We need a backpack that steers a live red-eared slider for our brain-interface experiments. It turns a dark screen with one opening round the turtle's head, and the turtle walks toward the opening. The operator's software sends 12° steps, up to 36° each way, half a second per step. The opening should be at least 50 mm wide, with dark wall for 110° each side of its middle, passing under 0.1 % of the light. The wall must end at least 20 mm below the eyes and 35 mm off the floor. The operator watches live video over Wi-Fi and needs to see the floor from 1.3 m ahead of the camera. An overhead tracker needs a flat coloured disc at least 55 mm across.

The turtle weighs about 1.3 kg. Its shell is 154 mm wide, with the crown 107 mm above the floor, curved R110 across and R250 along the spine. The nose reaches 150 mm ahead of the crown, and the eyes are 71 mm up. Nothing gets drilled or strapped. Aim for 210 g in all, and it must pass 350 mm gates. It has to come off between runs without tools. Expect splashes, no diving, 2 N knocks on the screen's top edge and 0.5 N nudges at its lower edge.

Our code runs on a Raspberry Pi Model B (85.6 x 56 mm), so that's fixed. The animal room allows a 3.7 V battery at most. Budget 4.5 W average, 1.8 hours a run, recharged overnight. One push on a button must kill everything. We'll build ten a year in our own lab-instrument workshop: no moulds or press tools, and one technician puts them together by hand.

The designer's answer:

**A wall clear of the nose**

The screen sets the size of everything else. If it turns about the shell's crown, the nose stands 150 mm from the axis, and a wall with 20 mm to spare needs a radius of 170 mm. That is 340 mm across, too tight in a 350 mm gate. I put the axis 15 mm ahead of the crown. The nose is then about 135 mm out, a 155 mm radius leaves 20 mm to the wall, and the screen is 310 mm wide.

The sector is 244°, with a 23° slit in its middle, which is 2 x 155 x sin 11.5° = 62 mm wide. A full ring would run into anything that stands up at the tail, and I need a camera there.

Printed nylon walls are the obvious choice for a small workshop. Each wall has about 37,800 mm² of surface, so the pair at 0.8 mm would weigh 60 g. In 0.25 mm black ABS film they weigh 20 g. The lid can be thinner, 0.125 mm, because it lies on supports. With 2 % carbon black it holds 2.6 g/m² of pigment. At an assumed 3 m²/g the light that passes is exp(-7.9) = 0.04 %. Each lot of film gets held before a lamp before it is cut.

Film needs a skeleton. Five carbon tubes, 4 mm outside and 3 mm inside, run from a printed hub to a printed rim. The rim has a band that the walls are taped to and a ledge that they butt against, so wall height and slit width come from the print and not from the technician's eye. A 2 N push on the rim over one spoke bends it with 2 x 128 = 256 N·mm at the hub's socket. Over a section modulus of 4.3 mm³ that is 60 MPa, which is little for pultruded carbon. Beside the slit, where the snout may touch, a slim nylon post with round edges carries each wall's end and bends aside.

**Turning it**

I could carry the screen on a large ring bearing with a belt, or hang it straight on a servo. The turning parts come to about 52 g. Even with all of that at the rim, the inertia is 0.052 x 0.155² = 0.00125 kg m². A 12° step in half a second needs 3.4 rad/s², so 0.004 N m. A 9 g servo with metal gears gives 0.05 N m steadily and 0.15 N m at stall, so a belt and ring bearing would add weight for nothing. There is no brake: gravity has no moment about an upright axis, and with the centre of mass an estimated 42 mm ahead of it, a 10° lean gives only 0.052 x 9.8 x 0.042 x 0.17 = 0.004 N m. If the rim catches on something, the servo pushes with no more than 0.15 / 0.155 = 1 N.

The servo's shaft is weaker in tilt. A 2 N knock on the rim is 0.31 N m. So the servo's bridge carries a greased ring, 41.6 mm across, 0.5 mm under the hub. It touches only when the rim is pushed about 155 x 0.5 / 20.8 = 3.7 mm. A gap of 0.3 mm could close up and brake the servo, because bridge, servo, horn and hub may add up to nearly 0.4 mm of scatter.

**Stacking on the shell**

Battery pack and computer end to end would be about 178 mm long, and the shell's spine falls away by 89² / 500 = 16 mm towards each end. I stack them: pack on the crown, computer on the pack, servo over the computer's front end. The lid then lies 170 mm above the floor, and a 128 mm screen ends 42 mm up.

Straps are out, so a printed saddle stays on the shell on two acrylic foam pads, 40 mm apart. A 2 N knock at the front rim, 170 mm from the saddle's middle, pulls one pad with 0.34 / 0.040 = 8.5 N. Over 800 mm² that is 11 kPa. At the side it is worse: the pads are 36 mm wide, and 310 / (44 x 36² / 6) = 33 kPa pulls at their edges. The pack slides in from the front on dovetail rails, and a sprung catch holds it. Pressing a tab behind the pack lets it go.

The camera can't sit at the front, where it would film the wall. On the screen it would swing, and its cable would have to cross the joint. It goes on a mast at the tail, 54 mm above the lid. The Wi-Fi stick's rod antenna serves as the mast, with its knuckle set upright in epoxy. A collar on the computer's tray holds the stick, so the USB socket only keeps the stick's front end down. The camera so near the antenna may cost some range.

**Power**

The cell is a 3.7 V, 2,600 mAh pouch, 9.6 Wh. A step-up converter on the power board makes 5.1 V for computer and servo. The cell hangs under a hard insulating plate, clear of the board's clipped pins, with 1.8 mm below it to swell. The latching button in the pack's front cap works a transistor that cuts computer and servo together. Charging at 0.3 A takes 2.6 / 0.3 = 8.7 hours plus the taper.

Against splashes, both end caps are bedded in silicone, a foam ring wipes the button, a bung shuts the charge inlet and the boards are lacquered. The floor has two drains.

**Making and assembling ten**

With no moulds, the shaped pieces are printed in PA12 powder, and those with a springy part are turned so that it bends along the layers. Film, marker, cell plate and foam are laser-cut. Printed plastic won't hold a small thread for long, so most screws go into brass inserts; only the servo's ears use tapping screws.

The rear cap goes in first. The cell's lead is short, so cell and board are plugged together and slide down their guides as one, and the front cap closes the pack. Tray, computer, bridge and servo follow from above. The supply and servo leads press into a comb on the tray. The camera's flat cable crosses the computer by two 45° folds and runs along the stick. The finished screen goes on last with one screw, reached through a hole in the middle of the marker, so it comes off again without peeling anything.

**Check against the brief**

- Steering, ±36° in 12° half-second steps: met, with over ten times the torque needed on a level floor.
- Slit 62 mm where 50 is asked, dark wall 122° each side where 110° is: met. At full swing the near rear edge still stands about 125° from dead ahead, seen from the eye.
- Light: 0.04 % through the lid on paper, to be measured.
- Wall 29 mm below the eyes and 42 mm off the floor, against 20 and 35: met.
- Width 310 mm in a 350 mm gate: met.
- Camera: the line of sight over the lid meets the floor 1.1 m ahead of the lens, nearer than the 1.3 m asked. The lens's field and the Wi-Fi range have to be checked.
- Marker 64 mm, at least 55 wanted: met.
- Computer: met, it is the Raspberry Pi Model B itself.
- Mass: missed. Bought units are about 143 g without screws and the total comes to about 240 g, 30 g over. Walls as thin as the lid would save only 10 g and would flap. Unsoldering the computer's network, HDMI, video and audio sockets would save only 14 g, so I ask you: may the turtle carry 240 g, and a few grams more for the changes below?
- Voltage: met, with one cell of 3.7 V nominal. Run time: 9.6 Wh at an assumed 88 % converter efficiency gives 1.9 hours at 4.5 W. With computer, stick and camera all at their full 5 W it falls to 1.7. So the 1.8 hours aren't shown: the average, the converter's efficiency and the capacity of a worn cell need measuring, and if they fall short, the load must drop or the cell must grow, which adds mass.
- Overnight charge: 8.7 hours plus the taper, so met if the night is twelve hours.
- Stop button: missed. One push cuts everything, but the button lies 125 mm behind the slit, so the hand goes in edgewise above the head, and at an angle with the slit swung aside. A hand there can also be bitten, so the button must move to the tail end, where the screen is open, and work by a push down or sideways, because one towards the head would bear on the pack's catch alone. The rear cap is full of sockets, so its place has to be worked out and a quick reach tried there, and the pack may grow.
- Removal without tools, nothing drilled or strapped: met. The pads' hold on a wet shell is to be tested.
- Splashes: to be tested.
- 2 N on the rim: the spokes bear it, but the rim between them isn't worked out and the servo's bearing has no tilt rating, so to be tested. Sideways the need is missed: a knock there puts 0.31 N m on gears that stall at 0.15, and they may not survive many. So a coupling between horn and hub must slip at about 0.1 N m, above the 0.08 of a 0.5 N sideways nudge and below the gears' 0.15, and spring back to its middle. Its form has to be worked out. It adds a few grams and some play of its own, so the gap over the greased ring must be set anew. 0.5 N at the lower edge: the posts bear it at 25 MPa; the film has to be tried.
- Ten a year by one technician without moulds or press tools: met.

The moved button and the slipping coupling aren't yet in the model that follows. Both hold up its release; the mass waits only for your answer.

design.py (build123d, millimetres) builds the pieces and their assembly, and ends with product, the parts list, where each made piece names the folder of its shop programs. Part 1 of 2:

FILE: design.py
"""Steering backpack for a turtle: one servo turns a dark, slit screen round the animal's head, and the animal walks toward the slit."""

import functools
import math
from bisect import bisect
from itertools import accumulate

from build123d import *


FIT = 0.2  # clearance a side on printed pieces
LEAD_IN = 0.4  # chamfer on seats and spigots
GRIP = 0.02
M2_CLEAR, M25_CLEAR = 2.4, 2.9  # clearance holes
M2_SINK, HEAD_SUNK = 4.6, 0.06  # countersink for ISO 10642 M2, and how deep the head lies in it
M2_HEAD_ROOM, M25_HEAD_ROOM = 4.4, 5.4  # counterbores for ISO 7045
M2_INSERT, M2_INSERT_LONG = 3, 3  # heat-set insert M2 x 3
M25_INSERT, M25_INSERT_LONG = 3.5, 4  # heat-set insert M2.5 x 4
ROOT = 5  # how deep a plug, barrel or knuckle sits in the housing of its bought unit

# Screen: a sector about the servo's axis, with the slit straight ahead
SCREEN_R, SCREEN_H = 155, 128
SECTOR, SLIT = 244, 23  # degrees
SWING, STEP, STEP_TIME = 36, 12, 0.5  # set in software: degrees to each side, and the degrees and seconds of one ramped command
LID_T, WALL_T, TAPE_T = 0.125, 0.25, 0.13  # film, and the transfer tape under the walls
FILM = "ABS film, matt black, opaque, 2 percent carbon black"  # lid and walls must block the animal's view beside and above the slit
WALL_CORNER = 4  # the lower corners are rounded, so as not to scratch the animal
RIM_H, RIM_T, RIM_W, RIM_LEDGE = 7, 0.9, 4, 0.8  # the frame's rim: a band for the walls, and a ledge that they butt against and the lid lies on
RIM_R = SCREEN_R - WALL_T - TAPE_T
SLIT_POST_W, SLIT_POST_T, SLIT_RIB_L = 5.5, 1.6, 80  # a yielding post with round edges lines each side of the slit, and the wall ends on it
TANG_W, TANG_T, TANG_IN, LINTEL_H = 3, 2.2, RIM_T + FIT, 3.5  # the post's tang sits in a pocket behind the band; the rim is solid between the two
SLIT_POSTS = [Rot(0, 0, side * (SLIT / 2 + math.degrees(SLIT_POST_W / 2 / RIM_R)) - 90) * Pos(RIM_R, 0, -RIM_H) for side in (1, -1)]
WALL_START = SLIT / 2 + math.degrees(SLIT_POST_T / SCREEN_R)
WALL_ANGLE, WALL_H = SECTOR / 2 - WALL_START, SCREEN_H - LID_T - RIM_LEDGE
SPOKES, SPOKE_D, SPOKE_BORE, SPOKE_ROOT, SPOKE_L = [60 * k for k in range(-2, 3)], 4, 3, 12, 142  # bearings and sizes of the tubes under the lid
SOCKET, SOCKET_BORE, RIM_SOCKET_L = 6, SPOKE_D + 0.3, 8  # closed square sockets for the spokes, in hub and rim
HUB_D, HUB_ARM, HUB_FLOOR, HUB_PLATE, HUB_SCREW_Z = 28, 27, 1.4, 1.2, 3  # under the marker
HUB_TOP = SOCKET - HUB_FLOOR
MARKER_D, MARKER_T, MARKER_LINE = 64, 0.5, (0.3, 0.3)  # two engraved lines carry on the lid's edges
MARKER_RIBS, MARKER_RIB_R, MARKER_RIB_T = (150, 180, 210), 30.5, 1.2  # the hub carries the marker where the lid is open
DRIVER_HOLE, HUB_COLLAR = 4.8, 6.6  # over the horn's screw; the collar round it centres lid and marker

# Battery pack: y runs from the sleeve's front end, z from its axis
PACK_W, PACK_H, PACK_R, SLEEVE_L = 41, 31, 5, 90
SLEEVE_T = 1.2
FLANGE_T, FLANGE_RIM, FACE_RECESS = 2, 2, 0.6  # the front cap's face
PAD_OVAL, SEAL_OVAL, BUTTON_OVAL = (34, 25), (26, 20), (20, 15)
BUTTON_PROUD, BUTTON_DOME, FACE_EDGE = 1.6, 1, 0.6
BUTTON_WALL = 1.2  # the button is hollow from behind
SEAL_T, SEAL_SUNK, SEAL_OVER, SEAL_HUG = 2, 0.1, 0.3, 0.8  # the foam ring is cut larger than its recess and smaller than the button
SPIGOT_L, SPIGOT_T, GUIDE_L, GUIDE_OVAL = 6, 1.3, 3.5, (29.5, 22.5)  # inside the front cap
COLLAR_OVAL, COLLAR_GAP, COLLAR_T, STEM_D, STEM_L = (23, 18), 0.5, 1.2, 6, 2.5  # the gap lets the switch come fully out
REAR_T, LUG_W, LUG_H = 1.5, 6.4, 5.4  # rear cap, and the lugs of both caps
REAR_Y = SLEEVE_L - REAR_T
CAP_SCREW_X, CAP_SCREW_Y = 11.5, (SPIGOT_L / 2, REAR_Y - SPIGOT_L / 2)  # from below
RAIL_W, RAIL_T = 1.5, 1  # card guides
DRAIN_D, DRAIN_Y = 2, (9, 81)  # through the floor; they also vent the cell
BOSS_H, BOSS_SKIN, PILOT_D, PILOT_H = 3.2, 0.9, 7, 1  # blind bosses through the sleeve's roof, which are pilots on top of it
ROOM_W, ROOM_H, ROOM_R = PACK_W - 2 * SLEEVE_T, PACK_H - 2 * SLEEVE_T, PACK_R - SLEEVE_T
SPIGOT, SPIGOT_AT = (ROOM_W - 2 * FIT, ROOM_H - 3 * FIT, ROOM_R - FIT), (0, -FIT / 2)  # both caps; the lugs take up the play below

# Power board and what stands on it
BOARD_T, BOARD_Z, BOARD_W = 1, 2.4, ROOM_W - 3 * FIT
BOARD_Y = (SPIGOT_L + FIT, REAR_Y - FIT)
BOARD_TOP = BOARD_Z + BOARD_T
NOTCH_W, NOTCH_Y = 30, 12  # room for the button and the cell's lead
SWITCH_Y, SWITCH_BODY, SWITCH_AXIS, SWITCH_LATCH, SWITCH_TRAVEL = 12.5, (7, 11, 5.5), 2.5, 1.5, 2.5  # pushed right in, it comes back to the latch
PLUNGER, PLUNGER_Y, PLUNGER_L = (2.5, 2), 4.4, 12
SWITCH_PINS = [(x, SWITCH_Y + 5.5 + y) for x in (-1.6, 1.6) for y in (-2.5, 0, 2.5)]
PIN_D, PIN_HOLE, PIN_L = 0.6, 0.9, BOARD_T + 1  # leads are clipped, and end above the cell's carrier
JST_PH = dict(pitch=2, ends=3.9, deep=7.6, high=4.8, pins=6.25, hole=0.75, out=2)  # JST S_B-PH-K, side entry; pins: from the mouth; out: of the plug
MICRO_FIT = dict(pitch=3, ends=6.65, deep=9.9, high=5.6, pins=8.92, hole=1.02, out=7, peg=4.6, peg_hole=3)  # Molex Micro-Fit 3.0, 43650-0300
SOCKET_WALL, LEAD_WIRE = 0.6, 1.5
CELL_SOCKET, COMPUTER_SOCKET, SERVO_SOCKET = (10.5, 23), (-10.5, SLEEVE_L), (0.5, SLEEVE_L)  # x, y of each mouth
CHARGE_X, CHARGE_Z, CHARGE_PORT, LAMP_HOLE, LAMP_Z = 11.5, BOARD_TOP + 1.4, (8.8, 4), 2, 11.2  # micro-USB B inlet and the charge lamp's window
CHARGE_GRIP, CHARGE_SUNK = (11, 8.8), 0.6  # recess for the plug's overmould, 10.6 x 8.5
BUNG_T, BUNG_SQUEEZE, BUNG_TAB = 1.5, 0.15, (5, 4, 1)  # shuts the inlet while the pack is worn
CELL_W, CELL_L, CELL_T, CELL_Y, CELL_GUARD = 35, 62, 10, 15, 4.5  # pouch cell 103565, its protection board in front
CELL_PAD = (30, 60, 2)
CARRIER_T, CARRIER_Z = 0.5, -0.5  # a hard plate between cell and board, in guides of its own; the cell has 1.8 to swell over a flat floor

# Saddle, which stays on the shell: y runs from its middle
SADDLE_W, SADDLE_L, SADDLE_T, SADDLE_Y, SADDLE_H, SADDLE_DEEP, SADDLE_R = 38, 64, 1.4, 40, 3, 8, 2
CROWN_R, SPINE_R = 110, 250  # the shell's curves across and along the spine, gauged on the animal before its saddle is printed
LINING_T, LINING_ANGLE, LINING_L, LINING_Y, LINING_SQUEEZE = 2, 19, 22, 20, 0.3  # a pad under each of the two feet
FOOT_LEAN = math.degrees(math.asin(LINING_Y / SPINE_R))
DOVETAIL_X, DOVETAIL_H, DOVETAIL_STOP, DOVETAIL_MOUTH = (12.5, 14.5), 1.8, 3, 2  # two rails under the pack, with flanks at 45 degrees
LANE = CAP_SCREW_X + M2_HEAD_ROOM / 2  # half the width that the caps' screw heads pass through
TOOTH_L, TOOTH_H, BARB, BARB_L, BARB_RAMP = 3, 1.3, 0.8, 1, 30  # a tooth under the pack's rear end, and the barb that rises in front of it
TONGUE_W, TONGUE_T, TONGUE_Z, TAB = 8, 1.2, -4.4, (14, 9, 2)  # pressing the tab behind the pack lets it go

# Raspberry Pi Model B: y runs from the middle of its front edge, z from its top face. Boxes are x0, x1, y0, y1, height.
PI_W, PI_L, PI_T = 56, 85.6, 1.6
PI_HOLES, PI_HOLE_D = [(10, 25.5), (-15.5, 80)], 2.9
PITCH, HEADER_AT, HEADER_PINS, HEADER_BAR, HEADER_H, HEADER_PIN = 2.54, (-24.5, 2.3), 13, 2.5, 8.5, 0.64  # 2 x 13 at 2.54
HEADER_PLUG_PINS, HEADER_KEY = 6, 1  # the supply lead's plug
USB_X, USB_W, USB_Y, USB_H, USB_Z = -2.5, 13.3, (74, 91), 15.3, (3.3, 11.8)
USB_A, USB_DEEP, USB_TONGUE = (12, 4.5), 9, (11, 1.8)  # USB-A plug 12 x 4.5
NETWORK, HDMI, MICRO_USB = (11, 27, 64.5, 86, 13.5), (16.5, 28.5, 38, 53, 6.2), (16.8, 24.4, -0.5, 5.1, 2.6)
VIDEO, VIDEO_BARREL, VIDEO_Z = (-26.5, -16.5, 40.6, 50.4, 13), (8.3, 9.5), 8
AUDIO, AUDIO_BARREL, AUDIO_Z = (-28, -16, 58, 70, 10), (6.7, 3.5), 6.5
RIBBON_L, RIBBON_W, RIBBON_H, DISPLAY_AT, CAMERA_AT = 22, 4, 5.5, (0, 10.5), (16, 59)  # 15 ways at 1 mm
CAPACITOR_AT, CAPACITOR_D, CAPACITOR_H = (20.5, 13), 7.5, 10
CHIPS = [(-6, 6, 35, 47, 1.2), (-8, 1, 61, 70, 1), (19, 25.5, 25, 31.5, 1.7), (-18, -15, 11, 14, 1.2), (-14, -11, 52, 56, 1), (3, 8, 66, 69.5, 1.2), (-15, -12, 3, 6, 1)]
PASSIVES = [(-18, 5), (-19, 8), (-18, 35), (-14, 37), (-10, 42), (-10, 47), (-4, 52), (2, 52), (9, 40), (9, 46), (12, 34), (22, 21), (18, 20), (24, 35), (-6, 4), (4, 4), (11, 3), (-24, 75), (-24, 78), (-24, 81), (-2, 57), (7, 73)]
LEAD_D, LEAD_L = 1.6, 1.6  # soldered leads of header and sockets, under the board
SOCKET_LEADS = [*[(USB_X + x, y) for x in (-3.5, -1, 1, 3.5) for y in (75.5, 78.1)], *[(USB_X + x, y) for x in (-6.6, 6.6) for y in (77, 82.6)],
                *[(14.6 + k * PITCH / 2, 68 + k % 2 * PITCH) for k in range(8)], (13.3, 77), (24.7, 77), (-25, 42), (-25, 49), (-19, 45.5), (-25, 64), (-20, 59), (-20, 69)]
CARD_HOLDER, CARD_X, CARD, CARD_OUT = (28, 17, 3), -2.5, (24, 32, 2.1), 16.5  # SD card, 24 x 32 x 2.1; half of it stands out to be gripped

SERVO_L, SERVO_W, SERVO_UP, SERVO_DOWN, SERVO_AX, SERVO_SHOULDER = 19, 13, 4, 7.4, 6, 2.5
EARS, EAR_T, EAR_PITCH, EAR_HOLE, EAR_PILOT = 28, 1.3, 24, 2.3, 1.8
SERVO_MID = SERVO_AX - SERVO_L / 2
EAR_X = (SERVO_MID - EAR_PITCH / 2, SERVO_MID + EAR_PITCH / 2)
SERVO_BOSS_D, SERVO_BOSS_TOP, SERVO_LEAD = 9, 4.8, (-9, -5.5)
SERVO_RIB, SERVO_PIP_X, SERVO_PIP_D = (-6.4, -5.2), -8.6, 2.6  # on the gear cover
SPLINE_D, SPLINE_TEETH, SPLINE_TOP = 4.8, 21, 7.4  # 21-tooth micro servo spline
HORN_D, HORN_T, HORN_TOP, HORN_HUB_D, HORN_LOW, HORN_PILOT, HORN_PCD = 20, 2.2, 8.4, 7, 5.1, 0.8, 14

# Tray and servo bridge, in the computer's frame
AXIS_Y, EAR_Z = 20, 9
STAND, TRAY_T, TRAY_W, TRAY_Y, TRAY_BAR, TRAY_R = 3.5, 1.5, 38, (19, 85), 7, 3
TRAY_Z, RIB_TOP = -PI_T - STAND, -PI_T - 0.6
POST_D, RESTS, REST_D = 9.6, [(-15.5, 25.5), (8, 80)], 4
LEG_AT, LEG_D, LEG_PILOT, LEG_SEAT_D, ARM_W, ARM_Z = (-32.5, AXIS_Y), 7, 5, 8.6, 6.4, (9.5, 12.3)
DECK_T, DECK_X, DECK_Y, FOOT_T, FOOT_D, EAR_BOSS = 3.5, (-21, 12), (14, 34.5), 2, 7.6, 5.6
LEAD_NOTCH = (5, 5)  # behind the servo's window, for its lead
SKID_R, SKID_H, SKID_POST_D, SKID_POSTS = (18.8, 20.8), 4.7, 3, (-125, -55, 55, 125)  # a greased ring just under the hub takes the screen's tilting moment off the spline
SKID_GAP = 0.5  # the hub turns clear of the ring, and meets it only under a knock
OUTRIGGER_DEEP = 3  # below the tray, beside the pack
STAY_W, STAY_Y, CRADLE_Y, CRADLE_T = 8, (80, 92), (101, 108), 1.5
COMB_X, COMB_Y, COMB_W = -26.5, (74, 82), 8
POWER_LEAD, POWER_LEAD_Z, SERVO_WIRE, SERVO_WIRE_Z = 2.6, -14.5, 1.1, -9
FOLD_R, FOLD_Y, FOLD_Z = 1, 50, 7.4  # the camera's flat cable crosses to the stick's line by two folds

# Wi-Fi stick: y runs from the front of its body, z from its axis
STICK_W, STICK_H, STICK_R, STICK_L, STICK_TAPER, STICK_GAP, KNUCKLE_D = 19.5, 9, 3.2, 56, 6, 1.5, 6.4
ANTENNA_Y, ANTENNA_FOOT_D, ANTENNA_D, ANTENNA_TIP, ANTENNA_RINGS, ANTENNA_CONE = 64.5, 8.4, 7.6, 71, (6.5, 61), 30

# Camera: y runs from the back of its board, z from its axis
CAMERA_W, CAMERA_H, CAMERA_T, CAMERA_Z = 38, 29, 1.6, 64
CAMERA_HOLES, CAMERA_SCORE = [(x, z) for x in (-12.5, 12.5) for z in (-11.5, 11.5)], 15.5
HOLDER, HOLDER_H, HOLDER_EARS, MOUNT_D, MOUNT_H = 16.5, 4, 20, 14.5, 11  # M12 x 0.5 lens holder
BARREL_D, LENS_RIM_D, LENS_RIM_H, LENS_H, GLASS_D = 12, 15, 4.5, 20, 9
LENS_RINGS, LENS_GROOVE = [(MOUNT_D, 6.5), (MOUNT_D, 9), (BARREL_D, 12), (BARREL_D, 13), (BARREL_D, 14)], 0.4  # diameter, and height over the board
CAMERA_SMALL_HOLES = [(x, z) for x in (-10.5, 10.5) for z in (-7.5, 7.5)]
CAMERA_PASSIVES = [(x, z) for x in (-7, -4.5, 4.5, 7) for z in (-11.5, 11.5)] + [(x, z) for x in (-12, 12) for z in (-3.5, 0, 3.5)]
CLIP_OFF, CLIP_D, CLIP_H, CLIP_SLIT, CLIP_BOSS, CLIP_ARM = 9, 11.6, 14, 1.2, 5, (4, 2)
CLIP_BOSS_D, CLAMP_Y, CLAMP_W, CLAMP_H = 6, 7.6, 10.4, 7

# The animal. Rows along its spine: place, half width, underside, top, fullness (above, below), height of the widest line.
SHELL_TOP, TURTLE_Y, CROWN_Y = 107, 27, -12
DOME = [(CROWN_Y + y, half, low, SHELL_TOP - y ** 2 / (2 * SPINE_R), (2.2, 3), mid) for y, half, low, mid in ((-32, 76, 31, 37), (-16, 77, 30, 36), (0, 76, 29, 35), (16, 75, 28, 34), (32, 74, 27, 33))]
CARAPACE = [(-92, 20, 62, 70, (2.1, 2), 66), (-80, 53, 48, 82, (2.1, 2), 55), (-60, 74, 33, 98, (2.1, 3), 39), *DOME,
            (60, 71, 27, 99, (2.2, 3), 33), (86, 54, 29, 84, (2.1, 3), 35), (102, 20, 33, 50, (2.1, 3), 38)]
PLASTRON = [(-87, 28, 28, 34, (3, 3), 31), (-76, 46, 25, 40, (3, 3), 31), (-50, 55, 21, 44, (3, 3), 30), (0, 58, 18, 44, (3, 3), 27), (50, 54, 18, 44, (3, 3), 26), (88, 28, 23, 40, (3, 3), 29)]
HEAD = [(-158, 9, 55, 77, (2, 2.4), 65), (-147, 16, 49, 84, (2, 2.4), 65), (-132, 19.5, 45, 86, (2.2, 2.4), 65), (-117, 19, 45, 83, (2.2, 2.2), 63), (-103, 13, 48, 74, (2, 2), 61)]
NECK = [(-120, 13, 48, 72, (2, 2), 60), (-104, 15, 46, 70, (2, 2), 58), (-92, 23, 44, 68, (2, 2), 55), (-78, 33, 42, 66, (2, 2), 53), (-66, 30, 42, 64, (2, 2), 52)]
TAIL = [(80, 9, 22, 36, (2, 2), 29), (104, 6, 21, 30, (2, 2), 26), (120, 2, 18, 22, (2, 2), 20)]
# Limbs from the midline to the tip: x, y, z of the middle, half width, half thickness.
FORELIMB = [(0, -76, 54, 18, 10), (24, -77, 54, 17, 9), (46, -80, 53, 16, 9), (63, -84, 45, 19, 10), (76, -87, 29, 21, 11), (83, -89, 14, 17, 10), (86, -90, 4, 10, 6), (87, -90, -1, 0, 0)]
HINDLIMB = [(0, 56, 32, 15, 8), (20, 58, 32, 15, 8), (36, 62, 30, 15, 8), (48, 66, 24, 16, 8), (54, 69, 16, 16, 8), (57, 71, 8, 13, 7), (58, 72, 2, 7, 4), (59, 72, -1, 0, 0)]
EYE_AT, EYE_L, EYE_D, EYE_TURN = (14.8, -137, 71), 17, 8, 10

# Where the groups stand
PACK_Y = TURTLE_Y + CROWN_Y - SADDLE_Y
PACK_Z = SHELL_TOP - LINING_SQUEEZE + LINING_T + SADDLE_H + PACK_H / 2
PI_Z = PACK_Z + PACK_H / 2 - TRAY_Z
SERVO_Z = PI_Z + EAR_Z
FRAME_Z = SERVO_Z + HORN_TOP
LID_Z = FRAME_Z + HUB_TOP
STICK_Y = USB_Y[1] + STICK_GAP
PACK_HOLES = [(x, y - AXIS_Y - PACK_Y) for x, y in PI_HOLES]
HORN_HOLES = [(HORN_PCD / 2 * math.cos(math.radians(a)), HORN_PCD / 2 * math.sin(math.radians(a))) for a in (45, 135, 225, 315)]

UP = (Align.CENTER, Align.CENTER, Align.MIN)


def block(x0, x1, y0, y1, z0, z1, mode=Mode.ADD):
    with Locations((x0, y0, z0)):
        Box(x1 - x0, y1 - y0, z1 - z0, align=Align.MIN, mode=mode)


def pegs(places, d, z0, z1, mode=Mode.ADD):
    """Upright cylinders at the places (x, y)."""
    with Locations(*[(x, y, z0) for x, y in places]):
        Cylinder(d / 2, z1 - z0, align=UP, mode=mode)


def rods(places, d, y0, y1, mode=Mode.ADD):
    """Cylinders along the spine at the places (x, z)."""
    with Locations(*[Location((x, y0, z), (-90, 0, 0)) for x, z in places]):
        Cylinder(d / 2, y1 - y0, align=UP, mode=mode)


def seat(places, d, depth):
    """Flat-bottomed holes with a lead-in, at locations whose z points out of the piece."""
    with BuildPart(mode=Mode.PRIVATE) as cutter:
        with BuildSketch(Plane.XZ):
            Polygon((0, -depth), (d / 2, -depth), (d / 2, -LEAD_IN), (d / 2 + LEAD_IN, 0), (d / 2 + LEAD_IN, LEAD_IN), (0, LEAD_IN), align=None)
        revolve(axis=Axis.Z)
    with Locations(*places):
        add(cutter.part, mode=Mode.SUBTRACT)


def on_top(places, z):
    return [Pos(x, y, z) for x, y in places]


def from_below(places, z):
    return [Location((x, y, z), (180, 0, 0)) for x, y in places]


def across(y):
    """The plane across the spine at y; its normal points to the head."""
    return Plane.XZ.offset(-y)


def bar(w, h, r, y0, y1, at=(0, 0), mode=Mode.ADD):
    """A rounded rectangle about (x, z), drawn along the spine."""
    with BuildSketch(across(y1)) as outline:
        with Locations(at):
            RectangleRounded(w, h, r)
    extrude(outline.sketch, amount=y1 - y0, mode=mode)


def oval(size, y0, y1, grow=0, mode=Mode.ADD):
    with BuildSketch(across(y1)) as outline:
        Ellipse(size[0] / 2 + grow, size[1] / 2 + grow)
    extrude(outline.sketch, amount=y1 - y0, mode=mode)


def bearing(angle, r):
    """The point r from the axis, so many degrees from straight ahead."""
    return r * math.sin(math.radians(angle)), -r * math.cos(math.radians(angle))


def outward(r, z):
    """A place on each spoke, r from the axis; its z points along the spoke."""
    return [Rot(0, 0, angle - 90) * Pos(r, 0, z) * Rot(0, 90, 0) for angle in SPOKES]


def band(r0, r1, z0, z1, start, angle):
    """A part of a ring about the axis, from the bearing start on."""
    with BuildSketch(Plane.XZ.rotated((0, 0, start - 90))) as outline:
        with Locations((r0, z0)):
            Rectangle(r1 - r0, z1 - z0, align=Align.MIN)
    revolve(outline.sketch, Axis.Z, angle)


# ---- Screen

def make_screen_hub():
    with BuildPart() as hub:
        with BuildSketch(Plane.XY.offset(-HUB_FLOOR)):
            Circle(HUB_D / 2)
            with Locations(*[Rot(0, 0, angle - 90) * Pos(SPOKE_ROOT, 0) for angle in SPOKES]):
                Rectangle(HUB_ARM - SPOKE_ROOT, SOCKET, align=(Align.MIN, Align.CENTER))
        extrude(amount=SOCKET)
        pegs([(0, 0)], 2 * SKID_R[1], -HUB_FLOOR, HUB_PLATE - HUB_FLOOR)  # runs over the bridge's ring
        pegs([(0, 0)], HUB_COLLAR, HUB_TOP, HUB_TOP + LID_T + MARKER_T)
        with BuildSketch(*[Plane.XZ.rotated((0, 0, angle - 90)) for angle in MARKER_RIBS]):
            Polygon((SPOKE_ROOT, -HUB_FLOOR), (SKID_R[1], -HUB_FLOOR), (MARKER_RIB_R, HUB_TOP - MARKER_RIB_T), (MARKER_RIB_R, HUB_TOP + LID_T), (SPOKE_ROOT, HUB_TOP + LID_T), align=None)
        extrude(amount=MARKER_RIB_T / 2, both=True)
        seat(outward(HUB_ARM, HUB_TOP - SOCKET / 2), SOCKET_BORE, HUB_ARM - SPOKE_ROOT)
        seat(from_below([(0, 0)], -HUB_FLOOR), HORN_D + 3 * FIT, HUB_FLOOR)
        seat(from_below([(0, 0)], 0), HORN_HUB_D + 2 * FIT, HUB_SCREW_Z)
        pegs([(0, 0)], DRIVER_HOLE, 0, 2 * HUB_TOP, Mode.SUBTRACT)
        with Locations(*on_top(HORN_HOLES, HUB_SCREW_Z)):
            CounterSinkHole(M2_CLEAR / 2, M2_SINK / 2, counter_sink_angle=90)
    return hub.part


def make_screen_spoke():
    with BuildPart() as spoke:
        pegs([(0, 0)], SPOKE_D, 0, SPOKE_L)
        pegs([(0, 0)], SPOKE_BORE, 0, SPOKE_L, Mode.SUBTRACT)
    return spoke.part


def make_screen_frame():
    with BuildPart() as frame:
        band(SCREEN_R - RIM_W, SCREEN_R, -RIM_LEDGE, 0, -SECTOR / 2, SECTOR)
        band(RIM_R - RIM_T, RIM_R, -RIM_H, -RIM_LEDGE, -SECTOR / 2, SECTOR)
        band(SCREEN_R - RIM_W, SCREEN_R, -LINTEL_H, -RIM_LEDGE, -WALL_START, 2 * WALL_START)  # the walls butt against its ends, which set the slit
        with Locations(*outward(SCREEN_R - RIM_SOCKET_L, -SOCKET / 2)):
            Box(SOCKET, SOCKET, RIM_SOCKET_L - RIM_T, align=UP)
        seat(outward(SCREEN_R - WALL_T, -SOCKET / 2), SOCKET_BORE, RIM_SOCKET_L)  # the spokes go in from outside
        with Locations(*[place * Pos(-TANG_IN - TANG_T / 2, 0, 0) for place in SLIT_POSTS]):
            Box(TANG_T + 2 * RIM_T, TANG_W + 2 * (FIT + RIM_T), RIM_H, align=UP)
            Box(TANG_T + FIT, TANG_W + 2 * FIT, RIM_H - RIM_LEDGE, align=UP, mode=Mode.SUBTRACT)
    return frame.part


def make_slit_post():
    back, top = -TANG_IN - TANG_T, RIM_H - RIM_LEDGE - FIT
    with BuildPart() as post:
        with BuildSketch():
            with Locations((-SLIT_POST_T / 2, 0)):
                SlotOverall(SLIT_POST_W, SLIT_POST_T, rotation=90)
        extrude(amount=RIM_H + LID_T - SCREEN_H)
        fillet(post.edges().group_by(Axis.Z)[0], 0.4 * SLIT_POST_T)
        with BuildSketch(Plane.XZ):  # the tang runs on down as a tapered rib
            Polygon((-TANG_IN, top), (back, top), (back, 0), (-TANG_IN, -SLIT_RIB_L), align=None)
        extrude(amount=TANG_W / 2, both=True)
        chamfer(post.edges().group_by(Axis.Z)[-1], LEAD_IN)
    return post.part


def make_screen_lid():
    x, y = bearing(SECTOR / 2, 3 * SCREEN_R)
    with BuildPart() as lid:
        with BuildSketch():
            Circle(SCREEN_R)
            Polygon((0, 0), (x, y), (-x, y), align=None, mode=Mode.SUBTRACT)
            Circle(HUB_COLLAR / 2 + FIT, mode=Mode.SUBTRACT)
            with Locations(*[place for place in HORN_HOLES if place[1] < 0]):  # leaves the hub's screws free
                Circle(M2_SINK / 2, mode=Mode.SUBTRACT)
        extrude(amount=LID_T)
    return lid.part


def make_screen_wall():
    with BuildPart() as wall:
        with BuildSketch(Plane.XZ):
            with Locations((SCREEN_R, 0)):
                Rectangle(WALL_T, WALL_H, align=Align.MAX)
        revolve(axis=Axis.Z, revolution_arc=WALL_ANGLE)
        fillet(wall.faces().sort_by(Axis.Z)[0].edges().filter_by(GeomType.LINE), WALL_CORNER)
    return wall.part


def make_marker():
    wide, deep = MARKER_LINE
    with BuildPart() as marker:
        with BuildSketch():
            Circle(MARKER_D / 2)
            Circle(HUB_COLLAR / 2 + FIT, mode=Mode.SUBTRACT)
        extrude(amount=MARKER_T)
        with Locations(*[Location((0, 0, MARKER_T), side * SECTOR / 2 - 90) for side in (-1, 1)]):
            Box(MARKER_D, wide, deep, align=(Align.MIN, Align.CENTER, Align.MAX), mode=Mode.SUBTRACT)
    return marker.part


# ---- Battery pack

def make_battery_sleeve():
    floor, roof = -PACK_H / 2, PACK_H / 2
    inner, outer = DOVETAIL_X
    slots = [(CARRIER_Z, CARRIER_Z + CARRIER_T + 1.5 * FIT), (BOARD_Z - FIT / 2, BOARD_TOP + 1.5 * FIT)]
    stop = SADDLE_Y + SADDLE_L / 2 - DOVETAIL_STOP
    with BuildPart() as sleeve:
        bar(PACK_W, PACK_H, PACK_R, 0, SLEEVE_L)
        bar(ROOM_W, ROOM_H, ROOM_R, 0, SLEEVE_L, mode=Mode.SUBTRACT)
        ends = sleeve.faces().filter_by(Axis.Y)
        chamfer([e for end in ends for e in end.inner_wires()[0].edges()], LEAD_IN)
        for x in (-ROOM_W / 2, ROOM_W / 2 - RAIL_W):  # guides for carrier and board; their ends stop the rear cap
            block(x, x + RAIL_W, BOARD_Y[0], REAR_Y, slots[0][0] - RAIL_T, slots[1][1] + RAIL_T)
            for slot in slots:
                block(x, x + RAIL_W, BOARD_Y[0], REAR_Y, *slot, Mode.SUBTRACT)
        chamfer([e for e in sleeve.edges().filter_by(Axis.X).filter_by_position(Axis.Y, BOARD_Y[0], BOARD_Y[0]) if slots[0][0] - FIT < e.center().Z < slots[1][1] + FIT], LEAD_IN)
        pegs(PACK_HOLES, PILOT_D, ROOM_H / 2 - BOSS_H, roof + PILOT_H)
        chamfer(sleeve.edges().group_by(Axis.Z)[-1], LEAD_IN)
        seat(on_top(PACK_HOLES, roof + PILOT_H), M25_INSERT, M25_INSERT_LONG)
        pegs(PACK_HOLES, M25_CLEAR, ROOM_H / 2 - BOSS_H + BOSS_SKIN, roof, Mode.SUBTRACT)
        # the rails that slide into the saddle, and the tooth for its catch
        with BuildSketch(across(stop)):
            Polygon((inner, floor), (inner, floor - DOVETAIL_H), (outer + DOVETAIL_H, floor - DOVETAIL_H), (outer, floor), align=None)
            mirror(about=Plane.YZ)
        extrude(amount=SADDLE_L - DOVETAIL_STOP)
        block(-TONGUE_W / 2, TONGUE_W / 2, SLEEVE_L - TOOTH_L, SLEEVE_L, floor - TOOTH_H, floor)
        pegs([(s * CAP_SCREW_X, y) for s in (-1, 1) for y in CAP_SCREW_Y], M2_CLEAR, floor, floor + SLEEVE_T, Mode.SUBTRACT)
        pegs([(0, y) for y in DRAIN_Y], DRAIN_D, floor, floor + SLEEVE_T, Mode.SUBTRACT)
    return sleeve.part


def cap_lugs(y):
    """Two lugs that lie on the floor of the sleeve, each with the seat of an insert."""
    low, places = -ROOM_H / 2, [(-CAP_SCREW_X, y), (CAP_SCREW_X, y)]
    for x, _ in places:
        block(x - LUG_W / 2, x + LUG_W / 2, y - SPIGOT_L / 2, y + SPIGOT_L / 2, low, low + LUG_H)
    seat(from_below(places, low), M2_INSERT, M2_INSERT_LONG)
    pegs(places, M2_CLEAR, low, low + LUG_H - 1, Mode.SUBTRACT)


def make_front_cap():
    w, h, r = SPIGOT
    with BuildPart() as cap:
        bar(PACK_W, PACK_H, PACK_R, -FLANGE_T, 0)
        fillet(cap.faces().sort_by(Axis.Y)[0].edges(), FACE_EDGE)
        bar(PACK_W - 2 * FLANGE_RIM, PACK_H - 2 * FLANGE_RIM, PACK_R - FLANGE_RIM, -FLANGE_T, FACE_RECESS - FLANGE_T, mode=Mode.SUBTRACT)
        oval(PAD_OVAL, -FLANGE_T, 0)
        bar(w, h, r, 0, SPIGOT_L, SPIGOT_AT)
        chamfer(cap.faces().sort_by(Axis.Y)[-1].edges(), LEAD_IN)
        bar(w - 2 * SPIGOT_T, h - 2 * SPIGOT_T, r - SPIGOT_T, 0, SPIGOT_L, SPIGOT_AT, Mode.SUBTRACT)
        oval(GUIDE_OVAL, 0, GUIDE_L)
        cap_lugs(CAP_SCREW_Y[0])
        oval(SEAL_OVAL, -FLANGE_T, SEAL_SUNK + SEAL_T - FLANGE_T, mode=Mode.SUBTRACT)
        oval(BUTTON_OVAL, -FLANGE_T, GUIDE_L, 2 * FIT, Mode.SUBTRACT)
    return cap.part


def socket_width(kind, ways):
    return (ways - 1) * kind["pitch"] + kind["ends"]


def make_rear_cap():
    with BuildPart() as cap:
        bar(*SPIGOT, REAR_Y, SLEEVE_L, SPIGOT_AT)
        chamfer(cap.edges().filter_by_position(Axis.Y, SLEEVE_L, SLEEVE_L), LEAD_IN)
        cap_lugs(CAP_SCREW_Y[1])
        for (x, _), ways in ((COMPUTER_SOCKET, 4), (SERVO_SOCKET, 3)):
            half = socket_width(JST_PH, ways) / 2 + FIT
            block(x - half, x + half, REAR_Y, SLEEVE_L, BOARD_TOP - FIT, BOARD_TOP + JST_PH["high"] + 2 * FIT, Mode.SUBTRACT)
        bar(*CHARGE_PORT, 1, REAR_Y, SLEEVE_L, (CHARGE_X, CHARGE_Z), Mode.SUBTRACT)
        bar(*CHARGE_GRIP, 1, SLEEVE_L - CHARGE_SUNK, SLEEVE_L, (CHARGE_X, CHARGE_Z), Mode.SUBTRACT)
        rods([(CHARGE_X, LAMP_Z)], LAMP_HOLE, REAR_Y, SLEEVE_L, Mode.SUBTRACT)
    return cap.part


def make_inlet_bung():
    wide, long, high = BUNG_TAB
    with BuildPart() as bung:
        bar(*[size + 2 * BUNG_SQUEEZE for size in CHARGE_GRIP], 1, 0, BUNG_T)
        block(-wide / 2, wide / 2, BUNG_T, BUNG_T + long, -high / 2, high / 2)
    return bung.part


def make_power_button():
    front, collar = -FLANGE_T - BUTTON_PROUD, GUIDE_L + COLLAR_GAP
    back = collar + COLLAR_T
    z = BOARD_TOP + SWITCH_AXIS
    with BuildPart() as button:
        for share in (1, 0.8, 0.5, 0.15):
            with BuildSketch(across(front - BUTTON_DOME * (1 - share ** 2))):
                Ellipse(share * BUTTON_OVAL[0] / 2, share * BUTTON_OVAL[1] / 2)
        loft()
        oval(BUTTON_OVAL, front, collar)
        oval(COLLAR_OVAL, collar, back)
        with BuildSketch(across(back)):
            Ellipse(BUTTON_OVAL[0] / 2 - BUTTON_WALL, BUTTON_OVAL[1] / 2 - BUTTON_WALL)
            with Locations((0, z)):
                Circle(STEM_D / 2, mode=Mode.SUBTRACT)
        extrude(amount=back - front - BUTTON_WALL, mode=Mode.SUBTRACT)
        rods([(0, z)], STEM_D, back, back + STEM_L)
        block(-PLUNGER[0] / 2 - FIT, PLUNGER[0] / 2 + FIT, PLUNGER_Y, back + STEM_L, z - PLUNGER[1] / 2 - FIT, z + PLUNGER[1] / 2 + FIT, Mode.SUBTRACT)  # glued on the plunger
        chamfer(button.faces().sort_by(Axis.Y)[-1].inner_wires()[0].edges(), LEAD_IN)
    return button.part


def make_button_seal():
    with BuildPart() as seal:
        with BuildSketch():
            Ellipse(SEAL_OVAL[0] / 2 + SEAL_OVER, SEAL_OVAL[1] / 2 + SEAL_OVER)
            Ellipse(BUTTON_OVAL[0] / 2 - SEAL_HUG, BUTTON_OVAL[1] / 2 - SEAL_HUG, mode=Mode.SUBTRACT)
        extrude(amount=SEAL_T)
    return seal.part


def socket_pins(kind, ways, mouth=(0, 0), facing=1):
    return [(mouth[0] + (k - (ways - 1) / 2) * kind["pitch"], mouth[1] - facing * kind["pins"]) for k in range(ways)]


def board_outline():
    with BuildSketch() as outline:
        with Locations((0, sum(BOARD_Y) / 2)):
            Rectangle(BOARD_W, BOARD_Y[1] - BOARD_Y[0])
        Rectangle(NOTCH_W, 2 * NOTCH_Y, mode=Mode.SUBTRACT)
        fillet(outline.vertices(), 1)
    return outline.sketch


def make_power_board():
    with BuildPart() as board:
        extrude(board_outline(), amount=BOARD_T)
        pegs(SWITCH_PINS, PIN_HOLE, 0, BOARD_T, Mode.SUBTRACT)
        pegs(socket_pins(MICRO_FIT, 3, CELL_SOCKET, -1), MICRO_FIT["hole"], 0, BOARD_T, Mode.SUBTRACT)
        pegs([(CELL_SOCKET[0], CELL_SOCKET[1] + MICRO_FIT["peg"])], MICRO_FIT["peg_hole"], 0, BOARD_T, Mode.SUBTRACT)
        pegs(socket_pins(JST_PH, 4, COMPUTER_SOCKET) + socket_pins(JST_PH, 3, SERVO_SOCKET), JST_PH["hole"], 0, BOARD_T, Mode.SUBTRACT)
    return board.part


def make_cell_carrier():
    with BuildPart() as carrier:
        extrude(board_outline(), amount=CARRIER_T)
    return carrier.part


def make_cell_pad():
    with BuildPart() as pad:
        with BuildSketch():
            RectangleRounded(*CELL_PAD[:2], 2)
        extrude(amount=CELL_PAD[2])
    return pad.part


def make_cell():
    with BuildPart() as cell:
        bar(CELL_W, CELL_T, 3, CELL_GUARD, CELL_GUARD + CELL_L)
        fillet(cell.faces().sort_by(Axis.Y)[-1].edges(), 1.2)
    return cell.part


def make_cell_protection():
    with BuildPart() as guard:
        bar(CELL_W - 1.5, 3.6, 0.5, 0, CELL_GUARD)
    return guard.part


def make_power_switch():
    wide, long, high = SWITCH_BODY
    with BuildPart() as switch:
        block(-wide / 2, wide / 2, SWITCH_Y, SWITCH_Y + long, 0, high)
        block(-PLUNGER[0] / 2 - 0.1, PLUNGER[0] / 2 + 0.1, SWITCH_Y, PLUNGER_Y + PLUNGER_L + SWITCH_TRAVEL, SWITCH_AXIS - PLUNGER[1] / 2 - 0.1, SWITCH_AXIS + PLUNGER[1] / 2 + 0.1, Mode.SUBTRACT)
        pegs(SWITCH_PINS, PIN_D, -PIN_L, 0)
    return switch.part


def make_switch_plunger():
    with BuildPart() as plunger:
        block(-PLUNGER[0] / 2, PLUNGER[0] / 2, PLUNGER_Y, PLUNGER_Y + PLUNGER_L, SWITCH_AXIS - PLUNGER[1] / 2, SWITCH_AXIS + PLUNGER[1] / 2)
    return plunger.part


def plug_body(kind, ways, mode):
    """The plug's housing with its polarising rib; the socket's mouth is at y = 0."""
    half = socket_width(kind, ways) / 2 - SOCKET_WALL + GRIP * (mode == Mode.ADD)
    block(-half, half, 1 - kind["pins"], kind["out"], SOCKET_WALL, kind["high"] - SOCKET_WALL, mode)
    block(-1, 1, -3, kind["out"], kind["high"] - SOCKET_WALL, kind["high"], mode)


def make_socket(kind, ways):
    half = socket_width(kind, ways) / 2
    with BuildPart() as socket:
        block(-half, half, -kind["deep"], 0, 0, kind["high"])
        plug_body(kind, ways, Mode.SUBTRACT)
        pegs(socket_pins(kind, ways), PIN_D, -PIN_L, 0)
        if "peg" in kind:
            pegs([(0, -kind["peg"])], kind["peg_hole"] - FIT, -PIN_L, 0)
    return socket.part


def make_plug(kind, ways):
    with BuildPart() as plug:
        plug_body(kind, ways, Mode.ADD)
        rods([(x, kind["high"] / 2) for x, _ in socket_pins(kind, ways)], LEAD_WIRE, kind["out"] - 1, kind["out"], Mode.SUBTRACT)
    return plug.part


# ---- Saddle

def saddle_foot(side):
    """The axis of the hollow under the front (-1) or rear (1) foot, which leans to lie on the shell's dome."""
    return Pos(0, 0, -SADDLE_H - LINING_T - SPINE_R) * Rot(-side * FOOT_LEAN, 0, 0) * Pos(0, 0, SPINE_R - CROWN_R)


def channel(y, grow=0):
    """The saddle's dovetail channel at y."""
    top, low = DOVETAIL_X[1] + FIT * math.sqrt(2) + grow, -DOVETAIL_H - grow
    with BuildSketch(across(y)) as outline:
        Polygon((-top - DOVETAIL_H, low), (top + DOVETAIL_H, low), (top, 0), (-top, 0), align=None)
    return outline.sketch


def make_saddle():
    end, hollow = SADDLE_L / 2, CROWN_R + LINING_T
    barb, barb_top, tongue_top = SLEEVE_L - TOOTH_L - FIT - SADDLE_Y, BARB - TOOTH_H, TONGUE_Z + TONGUE_T
    ramp, tab = (barb_top - tongue_top) / math.tan(math.radians(BARB_RAMP)), SLEEVE_L - SADDLE_Y + 1
    with BuildPart() as saddle:
        with BuildSketch(Plane.XY.offset(-FIT)):  # two cheeks
            RectangleRounded(SADDLE_W, SADDLE_L, SADDLE_R)
            Rectangle(2 * DOVETAIL_X[0], SADDLE_L, mode=Mode.SUBTRACT)
        extrude(amount=-SADDLE_DEEP)
        for side in (-1, 1):  # the feet join them
            with BuildSketch(Plane(saddle_foot(side) * Rot(90, 0, 0))):
                Circle(hollow + SADDLE_T)
                Rectangle(2 * LANE, 2 * hollow, align=(Align.CENTER, Align.MIN), mode=Mode.INTERSECT)
            extrude(amount=LINING_L / 2, both=True)
        # the catch: a tongue from the rear foot, with its barb and its ribbed tab
        with BuildSketch(Plane.YZ):
            Polygon((LINING_Y, TONGUE_Z), (tab + TAB[2], TONGUE_Z), (tab + TAB[2], tongue_top), (barb, tongue_top), (barb, barb_top), (barb - BARB_L, barb_top),
                    (barb - BARB_L - ramp, tongue_top), (LINING_Y, tongue_top), align=None)
        extrude(amount=TONGUE_W / 2, both=True)
        with BuildSketch(Plane.XY.offset(TONGUE_Z)):
            with Locations((0, tab + TAB[1] / 2)):
                RectangleRounded(*TAB)
        extrude(amount=TONGUE_T)
        block(-TONGUE_W / 2, TONGUE_W / 2, tab + TAB[1] - TAB[2], tab + TAB[1], tongue_top, tongue_top + TONGUE_T)
        for side in (-1, 1):
            with Locations(saddle_foot(side) * Rot(90, 0, 0)):
                Cylinder(hollow, 2 * (LINING_Y + 1), mode=Mode.SUBTRACT)
        # the channel is flared at the front and ends in a stop
        extrude(channel(end - DOVETAIL_STOP), amount=SADDLE_L, mode=Mode.SUBTRACT)
        loft([channel(-end, LEAD_IN), channel(DOVETAIL_MOUTH - end)], mode=Mode.SUBTRACT)
        block(-LANE, LANE, -end, end, -DOVETAIL_H, 0, Mode.SUBTRACT)
    return saddle.part


def make_saddle_lining():
    with BuildPart() as lining:
        with BuildSketch(Plane.XZ):
            with Locations((CROWN_R, 0)):
                Rectangle(LINING_T, LINING_L, align=(Align.MIN, Align.MAX))
        revolve(axis=Axis.Z, revolution_arc=LINING_ANGLE)
    return lining.part


# ---- Computer

def make_computer_board():
    with BuildPart() as board:
        block(-PI_W / 2, PI_W / 2, 0, PI_L, -PI_T, 0)
        pegs(PI_HOLES, PI_HOLE_D, -PI_T, 0, Mode.SUBTRACT)
    return board.part


def make_computer_chips():
    with BuildPart() as chips:
        for *plan, high in CHIPS:
            block(*plan, 0, high)
    return chips.part


def make_computer_passives():
    with BuildPart() as passives:
        with Locations(*PASSIVES):
            Box(2, 1.25, 0.9, align=UP)
    return passives.part


def header_pins(count):
    return [(HEADER_AT[0] + s * PITCH / 2, HEADER_AT[1] + k * PITCH) for s in (-1, 1) for k in range(count)]


def header_block(count, z0, z1):
    block(HEADER_AT[0] - PITCH, HEADER_AT[0] + PITCH, HEADER_AT[1] - PITCH / 2, HEADER_AT[1] + (count - 0.5) * PITCH, z0, z1)


def make_header_bar():
    with BuildPart() as strip:
        header_block(HEADER_PINS, 0, HEADER_BAR)
        add(make_header_pins(), mode=Mode.SUBTRACT)
    return strip.part


def make_header_pins():
    with BuildPart() as pins:
        with Locations(*header_pins(HEADER_PINS)):
            Box(HEADER_PIN, HEADER_PIN, HEADER_H, align=UP)
    return pins.part


def make_computer_leads():
    with BuildPart() as leads:
        with Locations(*from_below(header_pins(HEADER_PINS) + SOCKET_LEADS, -PI_T)):
            Cone(LEAD_D / 2, PIN_D / 2, LEAD_L, align=UP)
    return leads.part


def make_header_plug():
    with BuildPart() as plug:
        header_block(HEADER_PLUG_PINS, HEADER_BAR, HEADER_H + 1)
        front = HEADER_AT[1] - PITCH / 2
        block(HEADER_AT[0] - PITCH, HEADER_AT[0] + PITCH, front - HEADER_KEY, front, 0.3, HEADER_H + 1)  # the key lets it on at the header's front end only
        chamfer(plug.faces().sort_by(Axis.Z)[-1].edges(), 0.5)
        with Locations(*[(x, y, HEADER_BAR) for x, y in header_pins(HEADER_PLUG_PINS)]):
            Box(HEADER_PIN - 2 * GRIP, HEADER_PIN, HEADER_H - HEADER_BAR + 0.3, align=UP, mode=Mode.SUBTRACT)
    return plug.part


def make_usb_socket():
    with BuildPart() as socket:
        block(USB_X - USB_W / 2, USB_X + USB_W / 2, *USB_Y, 0, USB_H)
        fillet(socket.faces().sort_by(Axis.Z)[-1].edges().filter_by(Axis.Y), 0.8)
        for z in USB_Z:
            block(USB_X - USB_A[0] / 2 + GRIP, USB_X + USB_A[0] / 2 - GRIP, USB_Y[1] - USB_DEEP, USB_Y[1], z - USB_A[1] / 2, z + USB_A[1] / 2, Mode.SUBTRACT)
            block(USB_X - USB_TONGUE[0] / 2, USB_X + USB_TONGUE[0] / 2, USB_Y[1] - USB_DEEP, USB_Y[1] - 1, z, z + USB_TONGUE[1])
        for x in (-3, 3):  # spring fingers of the shell
            block(USB_X + x - 1, USB_X + x + 1, USB_Y[1] - 10, USB_Y[1] - 2, USB_H - 0.3, USB_H, Mode.SUBTRACT)
        for z in (4, 8):  # folds of the back plate
            block(USB_X - 5, USB_X + 5, USB_Y[0], USB_Y[0] + 0.3, z, z + 0.5, Mode.SUBTRACT)
    return socket.part


def make_network_socket():
    x0, x1, y0, y1, high = NETWORK
    x = (x0 + x1) / 2
    with BuildPart() as socket:  # RJ45, 11.9 x 7
        block(x0, x1, y0, y1, 0, high)
        fillet(socket.faces().sort_by(Axis.Z)[-1].edges(), 0.4)
        block(x - 5.95, x + 5.95, y1 - 14, y1, 4.5, 11.5, Mode.SUBTRACT)
        block(x - 3, x + 3, y1 - 14, y1, 1.5, 4.5, Mode.SUBTRACT)
    return socket.part


def make_hdmi_socket():
    x0, x1, y0, y1, high = HDMI
    y = (y0 + y1) / 2
    with BuildPart() as socket:  # HDMI type A, 14 x 4.55
        block(x0, x1, y0, y1, 0, high)
        fillet(socket.faces().sort_by(Axis.Z)[-1].edges().filter_by(Axis.X), 0.8)
        chamfer(socket.faces().sort_by(Axis.Z)[0].edges().filter_by(Axis.X), 1.5)
        block(x1 - 7, x1, y - 7, y + 7, 2.3, 5.55, Mode.SUBTRACT)
        block(x1 - 7, x1, y - 5.5, y + 5.5, 1, 2.3, Mode.SUBTRACT)
        block(x1 - 7, x1 - 1, y - 5.4, y + 5.4, 3, 4.3)
    return socket.part


def make_micro_usb_socket():
    x0, x1, y0, y1, high = MICRO_USB
    with BuildPart() as socket:  # micro-USB B, 6.9 x 1.85
        bar(x1 - x0, high, 0.7, y0, y1, ((x0 + x1) / 2, high / 2))
        bar(6.9, 1.85, 0.5, y0, y1 - 1.5, ((x0 + x1) / 2, high / 2), Mode.SUBTRACT)
    return socket.part


def jack_barrel(box, z, d, long, mode=Mode.ADD, back=0):
    with Locations(Location((box[0] + back, (box[2] + box[3]) / 2, z), (0, -90, 0))):
        Cylinder(d / 2, long + back, align=UP, mode=mode)


def make_video_jack():
    with BuildPart() as jack:
        block(*VIDEO[:4], 0, VIDEO[4])
        chamfer(jack.faces().sort_by(Axis.Z)[-1].edges(), 0.4)
        jack_barrel(VIDEO, VIDEO_Z, VIDEO_BARREL[0], 0, Mode.SUBTRACT, ROOT)
    return jack.part


def make_video_barrel():
    with BuildPart() as barrel:  # RCA, 8.3
        jack_barrel(VIDEO, VIDEO_Z, *VIDEO_BARREL, back=ROOT)
        jack_barrel(VIDEO, VIDEO_Z, 3.3, VIDEO_BARREL[1], Mode.SUBTRACT)
    return barrel.part

def make_audio_jack():
    with BuildPart() as jack:  # 3.5 mm jack
        block(*AUDIO[:4], 0, AUDIO[4])
        jack_barrel(AUDIO, AUDIO_Z, *AUDIO_BARREL)
        jack_barrel(AUDIO, AUDIO_Z, 3.6, AUDIO_BARREL[1], Mode.SUBTRACT, 10)
    return jack.part


def make_ribbon_socket():
    with BuildPart() as socket:
        Box(RIBBON_L - 2, RIBBON_W - 1, RIBBON_H - 1.2, align=UP)
        with Locations((0, 0, RIBBON_H - 1.2)):
            Box(RIBBON_L, RIBBON_W, 1.2, align=UP)  # the latch
        with Locations((0, 0, 2)):
            Box(16.2, 0.7, RIBBON_H, align=UP, mode=Mode.SUBTRACT)
    return socket.part


def make_computer_capacitor():
    with BuildPart() as can:
        Cylinder(CAPACITOR_D / 2, CAPACITOR_H, align=UP)
        fillet(can.edges().sort_by(Axis.Z)[-1], 0.6)
        with Locations((0, 0, 2.5)):
            Torus(CAPACITOR_D / 2 + 0.1, 0.4, mode=Mode.SUBTRACT)  # the crimp
    return can.part


def card_body(mode):
    half = CARD[0] / 2 - GRIP * (mode == Mode.SUBTRACT)
    block(CARD_X - half, CARD_X + half, -CARD_OUT, CARD[1] - CARD_OUT, -PI_T - 0.3 - CARD[2], -PI_T - 0.3, mode)


def make_card_holder():
    wide, long, high = CARD_HOLDER
    with BuildPart() as holder:
        block(CARD_X - wide / 2, CARD_X + wide / 2, 0, long, -PI_T - high, -PI_T)
        card_body(Mode.SUBTRACT)
    return holder.part


def make_memory_card():
    with BuildPart() as card:
        card_body(Mode.ADD)
        fillet(card.edges().filter_by(Axis.Z), 0.8)
    return card.part


# ---- Tray and bridge

def make_tray():
    (y0, y1), z = TRAY_Y, USB_Z[1]
    leg_x, leg_y = LEG_AT
    keel, edge = z - STICK_H / 2 - CRADLE_T, COMB_X - COMB_W / 2
    with BuildPart() as tray:
        with BuildSketch(Plane.XY.offset(TRAY_Z)):
            with Locations((0, (y0 + y1) / 2)):
                RectangleRounded(TRAY_W, y1 - y0, TRAY_R)
                RectangleRounded(TRAY_W - 2 * TRAY_BAR, y1 - y0 - 4 * TRAY_BAR, TRAY_R, mode=Mode.SUBTRACT)
        extrude(amount=TRAY_T)
        # outrigger for the bridge's leg, cranked under the header's leads
        rib = (leg_y - ARM_W / 3, leg_y + ARM_W / 2)
        block(leg_x, TRAY_BAR - TRAY_W / 2, *rib, TRAY_Z, RIB_TOP)
        block(leg_x, -PACK_W / 2 - FIT, *rib, TRAY_Z - OUTRIGGER_DEEP, TRAY_Z)
        block(HEADER_AT[0] - PITCH, HEADER_AT[0] + PITCH, *rib, TRAY_Z + TRAY_T, RIB_TOP, Mode.SUBTRACT)
        pegs([LEG_AT], LEG_SEAT_D, TRAY_Z - OUTRIGGER_DEEP, 0)
        seat(on_top([LEG_AT], 0), LEG_PILOT + 2 * FIT, PILOT_H)
        seat(on_top([LEG_AT], -PILOT_H), M2_INSERT, M2_INSERT_LONG)
        pegs([LEG_AT], M2_CLEAR, TRAY_Z - OUTRIGGER_DEEP, 0, Mode.SUBTRACT)
        # stay, and the closed collar that the Wi-Fi stick is pushed through
        with BuildSketch(Plane.YZ.offset(USB_X)):
            Polygon((STAY_Y[0], TRAY_Z), (STAY_Y[1] + CRADLE_T, TRAY_Z), (CRADLE_Y[1], keel), (CRADLE_Y[1], z), (CRADLE_Y[0], z), (CRADLE_Y[0], keel), (STAY_Y[1], RIB_TOP), (STAY_Y[0], RIB_TOP), align=None)
        extrude(amount=STAY_W / 2, both=True)
        bar(STICK_W + 2 * CRADLE_T, STICK_H + FIT + 2 * CRADLE_T, STICK_R + CRADLE_T, *CRADLE_Y, (USB_X, z + FIT / 2))
        bar(STICK_W + 2 * FIT, STICK_H + FIT, STICK_R, *CRADLE_Y, (USB_X, z + FIT / 2), Mode.SUBTRACT)
        chamfer(tray.faces().sort_by(Axis.Y)[-1].inner_wires()[0].edges(), LEAD_IN)
        # comb into which the two leads are pressed from the side
        block(edge, PI_HOLES[1][0], *COMB_Y, TRAY_Z, RIB_TOP)
        block(edge, -PACK_W / 2 - FIT, *COMB_Y, POWER_LEAD_Z - COMB_W / 2, TRAY_Z)
        rods([(COMB_X, POWER_LEAD_Z)], POWER_LEAD + 4 * FIT, *COMB_Y, Mode.SUBTRACT)
        block(edge, COMB_X, *COMB_Y, POWER_LEAD_Z - POWER_LEAD / 2 + FIT, POWER_LEAD_Z + POWER_LEAD / 2 - FIT, Mode.SUBTRACT)
        bar(4 * SERVO_WIRE, 2 * SERVO_WIRE, 2 * FIT, *COMB_Y, (COMB_X, SERVO_WIRE_Z), Mode.SUBTRACT)
        block(edge, COMB_X, *COMB_Y, SERVO_WIRE_Z - SERVO_WIRE / 2, SERVO_WIRE_Z + SERVO_WIRE / 2, Mode.SUBTRACT)
        # the computer stands on two screwed posts, which sit on the sleeve's pilots, and on two rests
        pegs(RESTS, REST_D, TRAY_Z, -PI_T)
        pegs(PI_HOLES, POST_D, TRAY_Z, -PI_T)
        seat(from_below(PI_HOLES, TRAY_Z), PILOT_D + 2 * FIT, PILOT_H + FIT)
        pegs(PI_HOLES, M25_CLEAR, TRAY_Z, 0, Mode.SUBTRACT)
    return tray.part


def make_servo_bridge():
    ears, foot = [(x, AXIS_Y) for x in EAR_X], PI_HOLES[:1]
    arm = (AXIS_Y - ARM_W / 2, AXIS_Y + ARM_W / 2)
    back, skid = AXIS_Y + SERVO_W / 2 + FIT, EAR_Z + HORN_TOP - HUB_FLOOR - SKID_GAP
    posts = [(x, AXIS_Y + y) for x, y in (bearing(angle, sum(SKID_R) / 2) for angle in SKID_POSTS)]
    with BuildPart() as bridge:
        with BuildSketch(Plane.XY.offset(EAR_Z - DECK_T)):
            with Locations((sum(DECK_X) / 2, sum(DECK_Y) / 2)):
                RectangleRounded(DECK_X[1] - DECK_X[0], DECK_Y[1] - DECK_Y[0], DECK_T / 2)
        extrude(amount=DECK_T)
        pegs(ears, EAR_BOSS, FOOT_T, EAR_Z)
        pegs(foot, FOOT_D, 0, EAR_Z)
        # window for the servo, open to the front; the plug is dropped through it first, and the lead then runs down the notch
        block(SERVO_AX - SERVO_L - FIT, SERVO_AX + FIT, 0, back, 0, EAR_Z, Mode.SUBTRACT)
        block(SERVO_LEAD[0] - LEAD_NOTCH[0] / 2, SERVO_LEAD[0] + LEAD_NOTCH[0] / 2, back, back + LEAD_NOTCH[1], 0, EAR_Z, Mode.SUBTRACT)
        with BuildSketch(Plane.XY.offset(EAR_Z)):
            with Locations((SERVO_MID, AXIS_Y)):
                Rectangle(SERVO_L + 2 * (FIT + LEAD_IN), SERVO_W + 2 * (FIT + LEAD_IN))
        extrude(amount=-2 * LEAD_IN, taper=45, mode=Mode.SUBTRACT)
        # the arm passes over the header to the leg, whose pilot sits in the tray
        block(DECK_X[0], SERVO_MID - EARS / 2 - 2 * FIT, *arm, EAR_Z - DECK_T, ARM_Z[1])
        block(LEG_AT[0], DECK_X[0], *arm, *ARM_Z)
        pegs([LEG_AT], LEG_PILOT, -PILOT_H, 0)
        chamfer(bridge.faces().sort_by(Axis.Z)[0].edges(), LEAD_IN)
        pegs([LEG_AT], LEG_D, 0, ARM_Z[1])
        # the ring under the hub stands on four posts, which bear on the computer's board
        with BuildSketch(Plane.XY.offset(skid)):
            with Locations((0, AXIS_Y)):
                Circle(SKID_R[1])
                Circle(SKID_R[0], mode=Mode.SUBTRACT)
        extrude(amount=-SKID_H)
        chamfer(bridge.edges().group_by(Axis.Z)[-1], LEAD_IN)
        pegs(posts, SKID_POST_D, 0, skid - SKID_H / 2)
        seat(on_top(ears, EAR_Z), EAR_PILOT, EAR_Z - FOOT_T)
        pegs(foot, M25_CLEAR, 0, EAR_Z, Mode.SUBTRACT)
        pegs(foot, M25_HEAD_ROOM, FOOT_T, EAR_Z, Mode.SUBTRACT)
        pegs([LEG_AT], M2_CLEAR, -PILOT_H, ARM_Z[1], Mode.SUBTRACT)
        pegs([LEG_AT], M2_HEAD_ROOM, FOOT_T - PILOT_H, ARM_Z[1], Mode.SUBTRACT)
    return bridge.part


# ---- Servo

def make_servo_case():
    with BuildPart() as case:
        with BuildSketch(Plane.XY.offset(-SERVO_DOWN)):
            with Locations((SERVO_MID, 0)):
                RectangleRounded(SERVO_L, SERVO_W, 0.8)
        extrude(amount=SERVO_DOWN + SERVO_UP)
        with BuildSketch(Plane.XZ):  # the gear cover's sloping shoulder
            Polygon((SERVO_AX - SERVO_L, EAR_T), (SERVO_AX - SERVO_L + SERVO_SHOULDER, SERVO_UP), (SERVO_AX - SERVO_L, SERVO_UP), align=None)
        extrude(amount=SERVO_W, both=True, mode=Mode.SUBTRACT)
        with BuildSketch():
            with Locations((SERVO_MID, 0)):
                RectangleRounded(EARS, SERVO_W, 1)
        extrude(amount=EAR_T)
        for z in (-1.5, 1 - SERVO_DOWN):  # seams between gear cover, middle and bottom cap
            with BuildSketch(Plane.XY.offset(z)):
                with Locations((SERVO_MID, 0)):
                    Rectangle(SERVO_L + 1, SERVO_W + 1)
                    RectangleRounded(SERVO_L - 0.4, SERVO_W - 0.4, 0.6, mode=Mode.SUBTRACT)
            extrude(amount=0.2, mode=Mode.SUBTRACT)
        pegs([(x, 0) for x in EAR_X], EAR_HOLE, 0, EAR_T, Mode.SUBTRACT)
        pegs([(0, 0)], SERVO_BOSS_D, SERVO_UP, SERVO_BOSS_TOP)  # seat of the output's ball bearing
        block(*SERVO_RIB, 1 - SERVO_W / 2, SERVO_W / 2 - 1, SERVO_UP, SERVO_UP + 0.4)
        pegs([(SERVO_PIP_X, 0)], SERVO_PIP_D, SERVO_UP, SERVO_UP + 0.4)  # seat of a gear's pin
        pegs([(0, 0)], SPLINE_D + 0.1, 0, SERVO_BOSS_TOP, Mode.SUBTRACT)
        bar(3.9, 1.5, 0.5, SERVO_W / 2 - 1.5, SERVO_W / 2, SERVO_LEAD, Mode.SUBTRACT)  # where the lead comes out
    return case.part


def spline(z0, z1, mode=Mode.ADD):
    with BuildSketch(Plane.XY.offset(z0)) as teeth:
        Polygon(*[bearing(180 * k / SPLINE_TEETH, SPLINE_D / 2 - 0.25 * (k % 2)) for k in range(2 * SPLINE_TEETH)], align=None)
    extrude(teeth.sketch, amount=z1 - z0, mode=mode)


def make_servo_output():
    with BuildPart() as output:
        pegs([(0, 0)], SPLINE_D, 0, SERVO_BOSS_TOP)
        spline(SERVO_BOSS_TOP, SPLINE_TOP)
        pegs([(0, 0)], 2, SPLINE_TOP - 4.5, SPLINE_TOP, Mode.SUBTRACT)
    return output.part
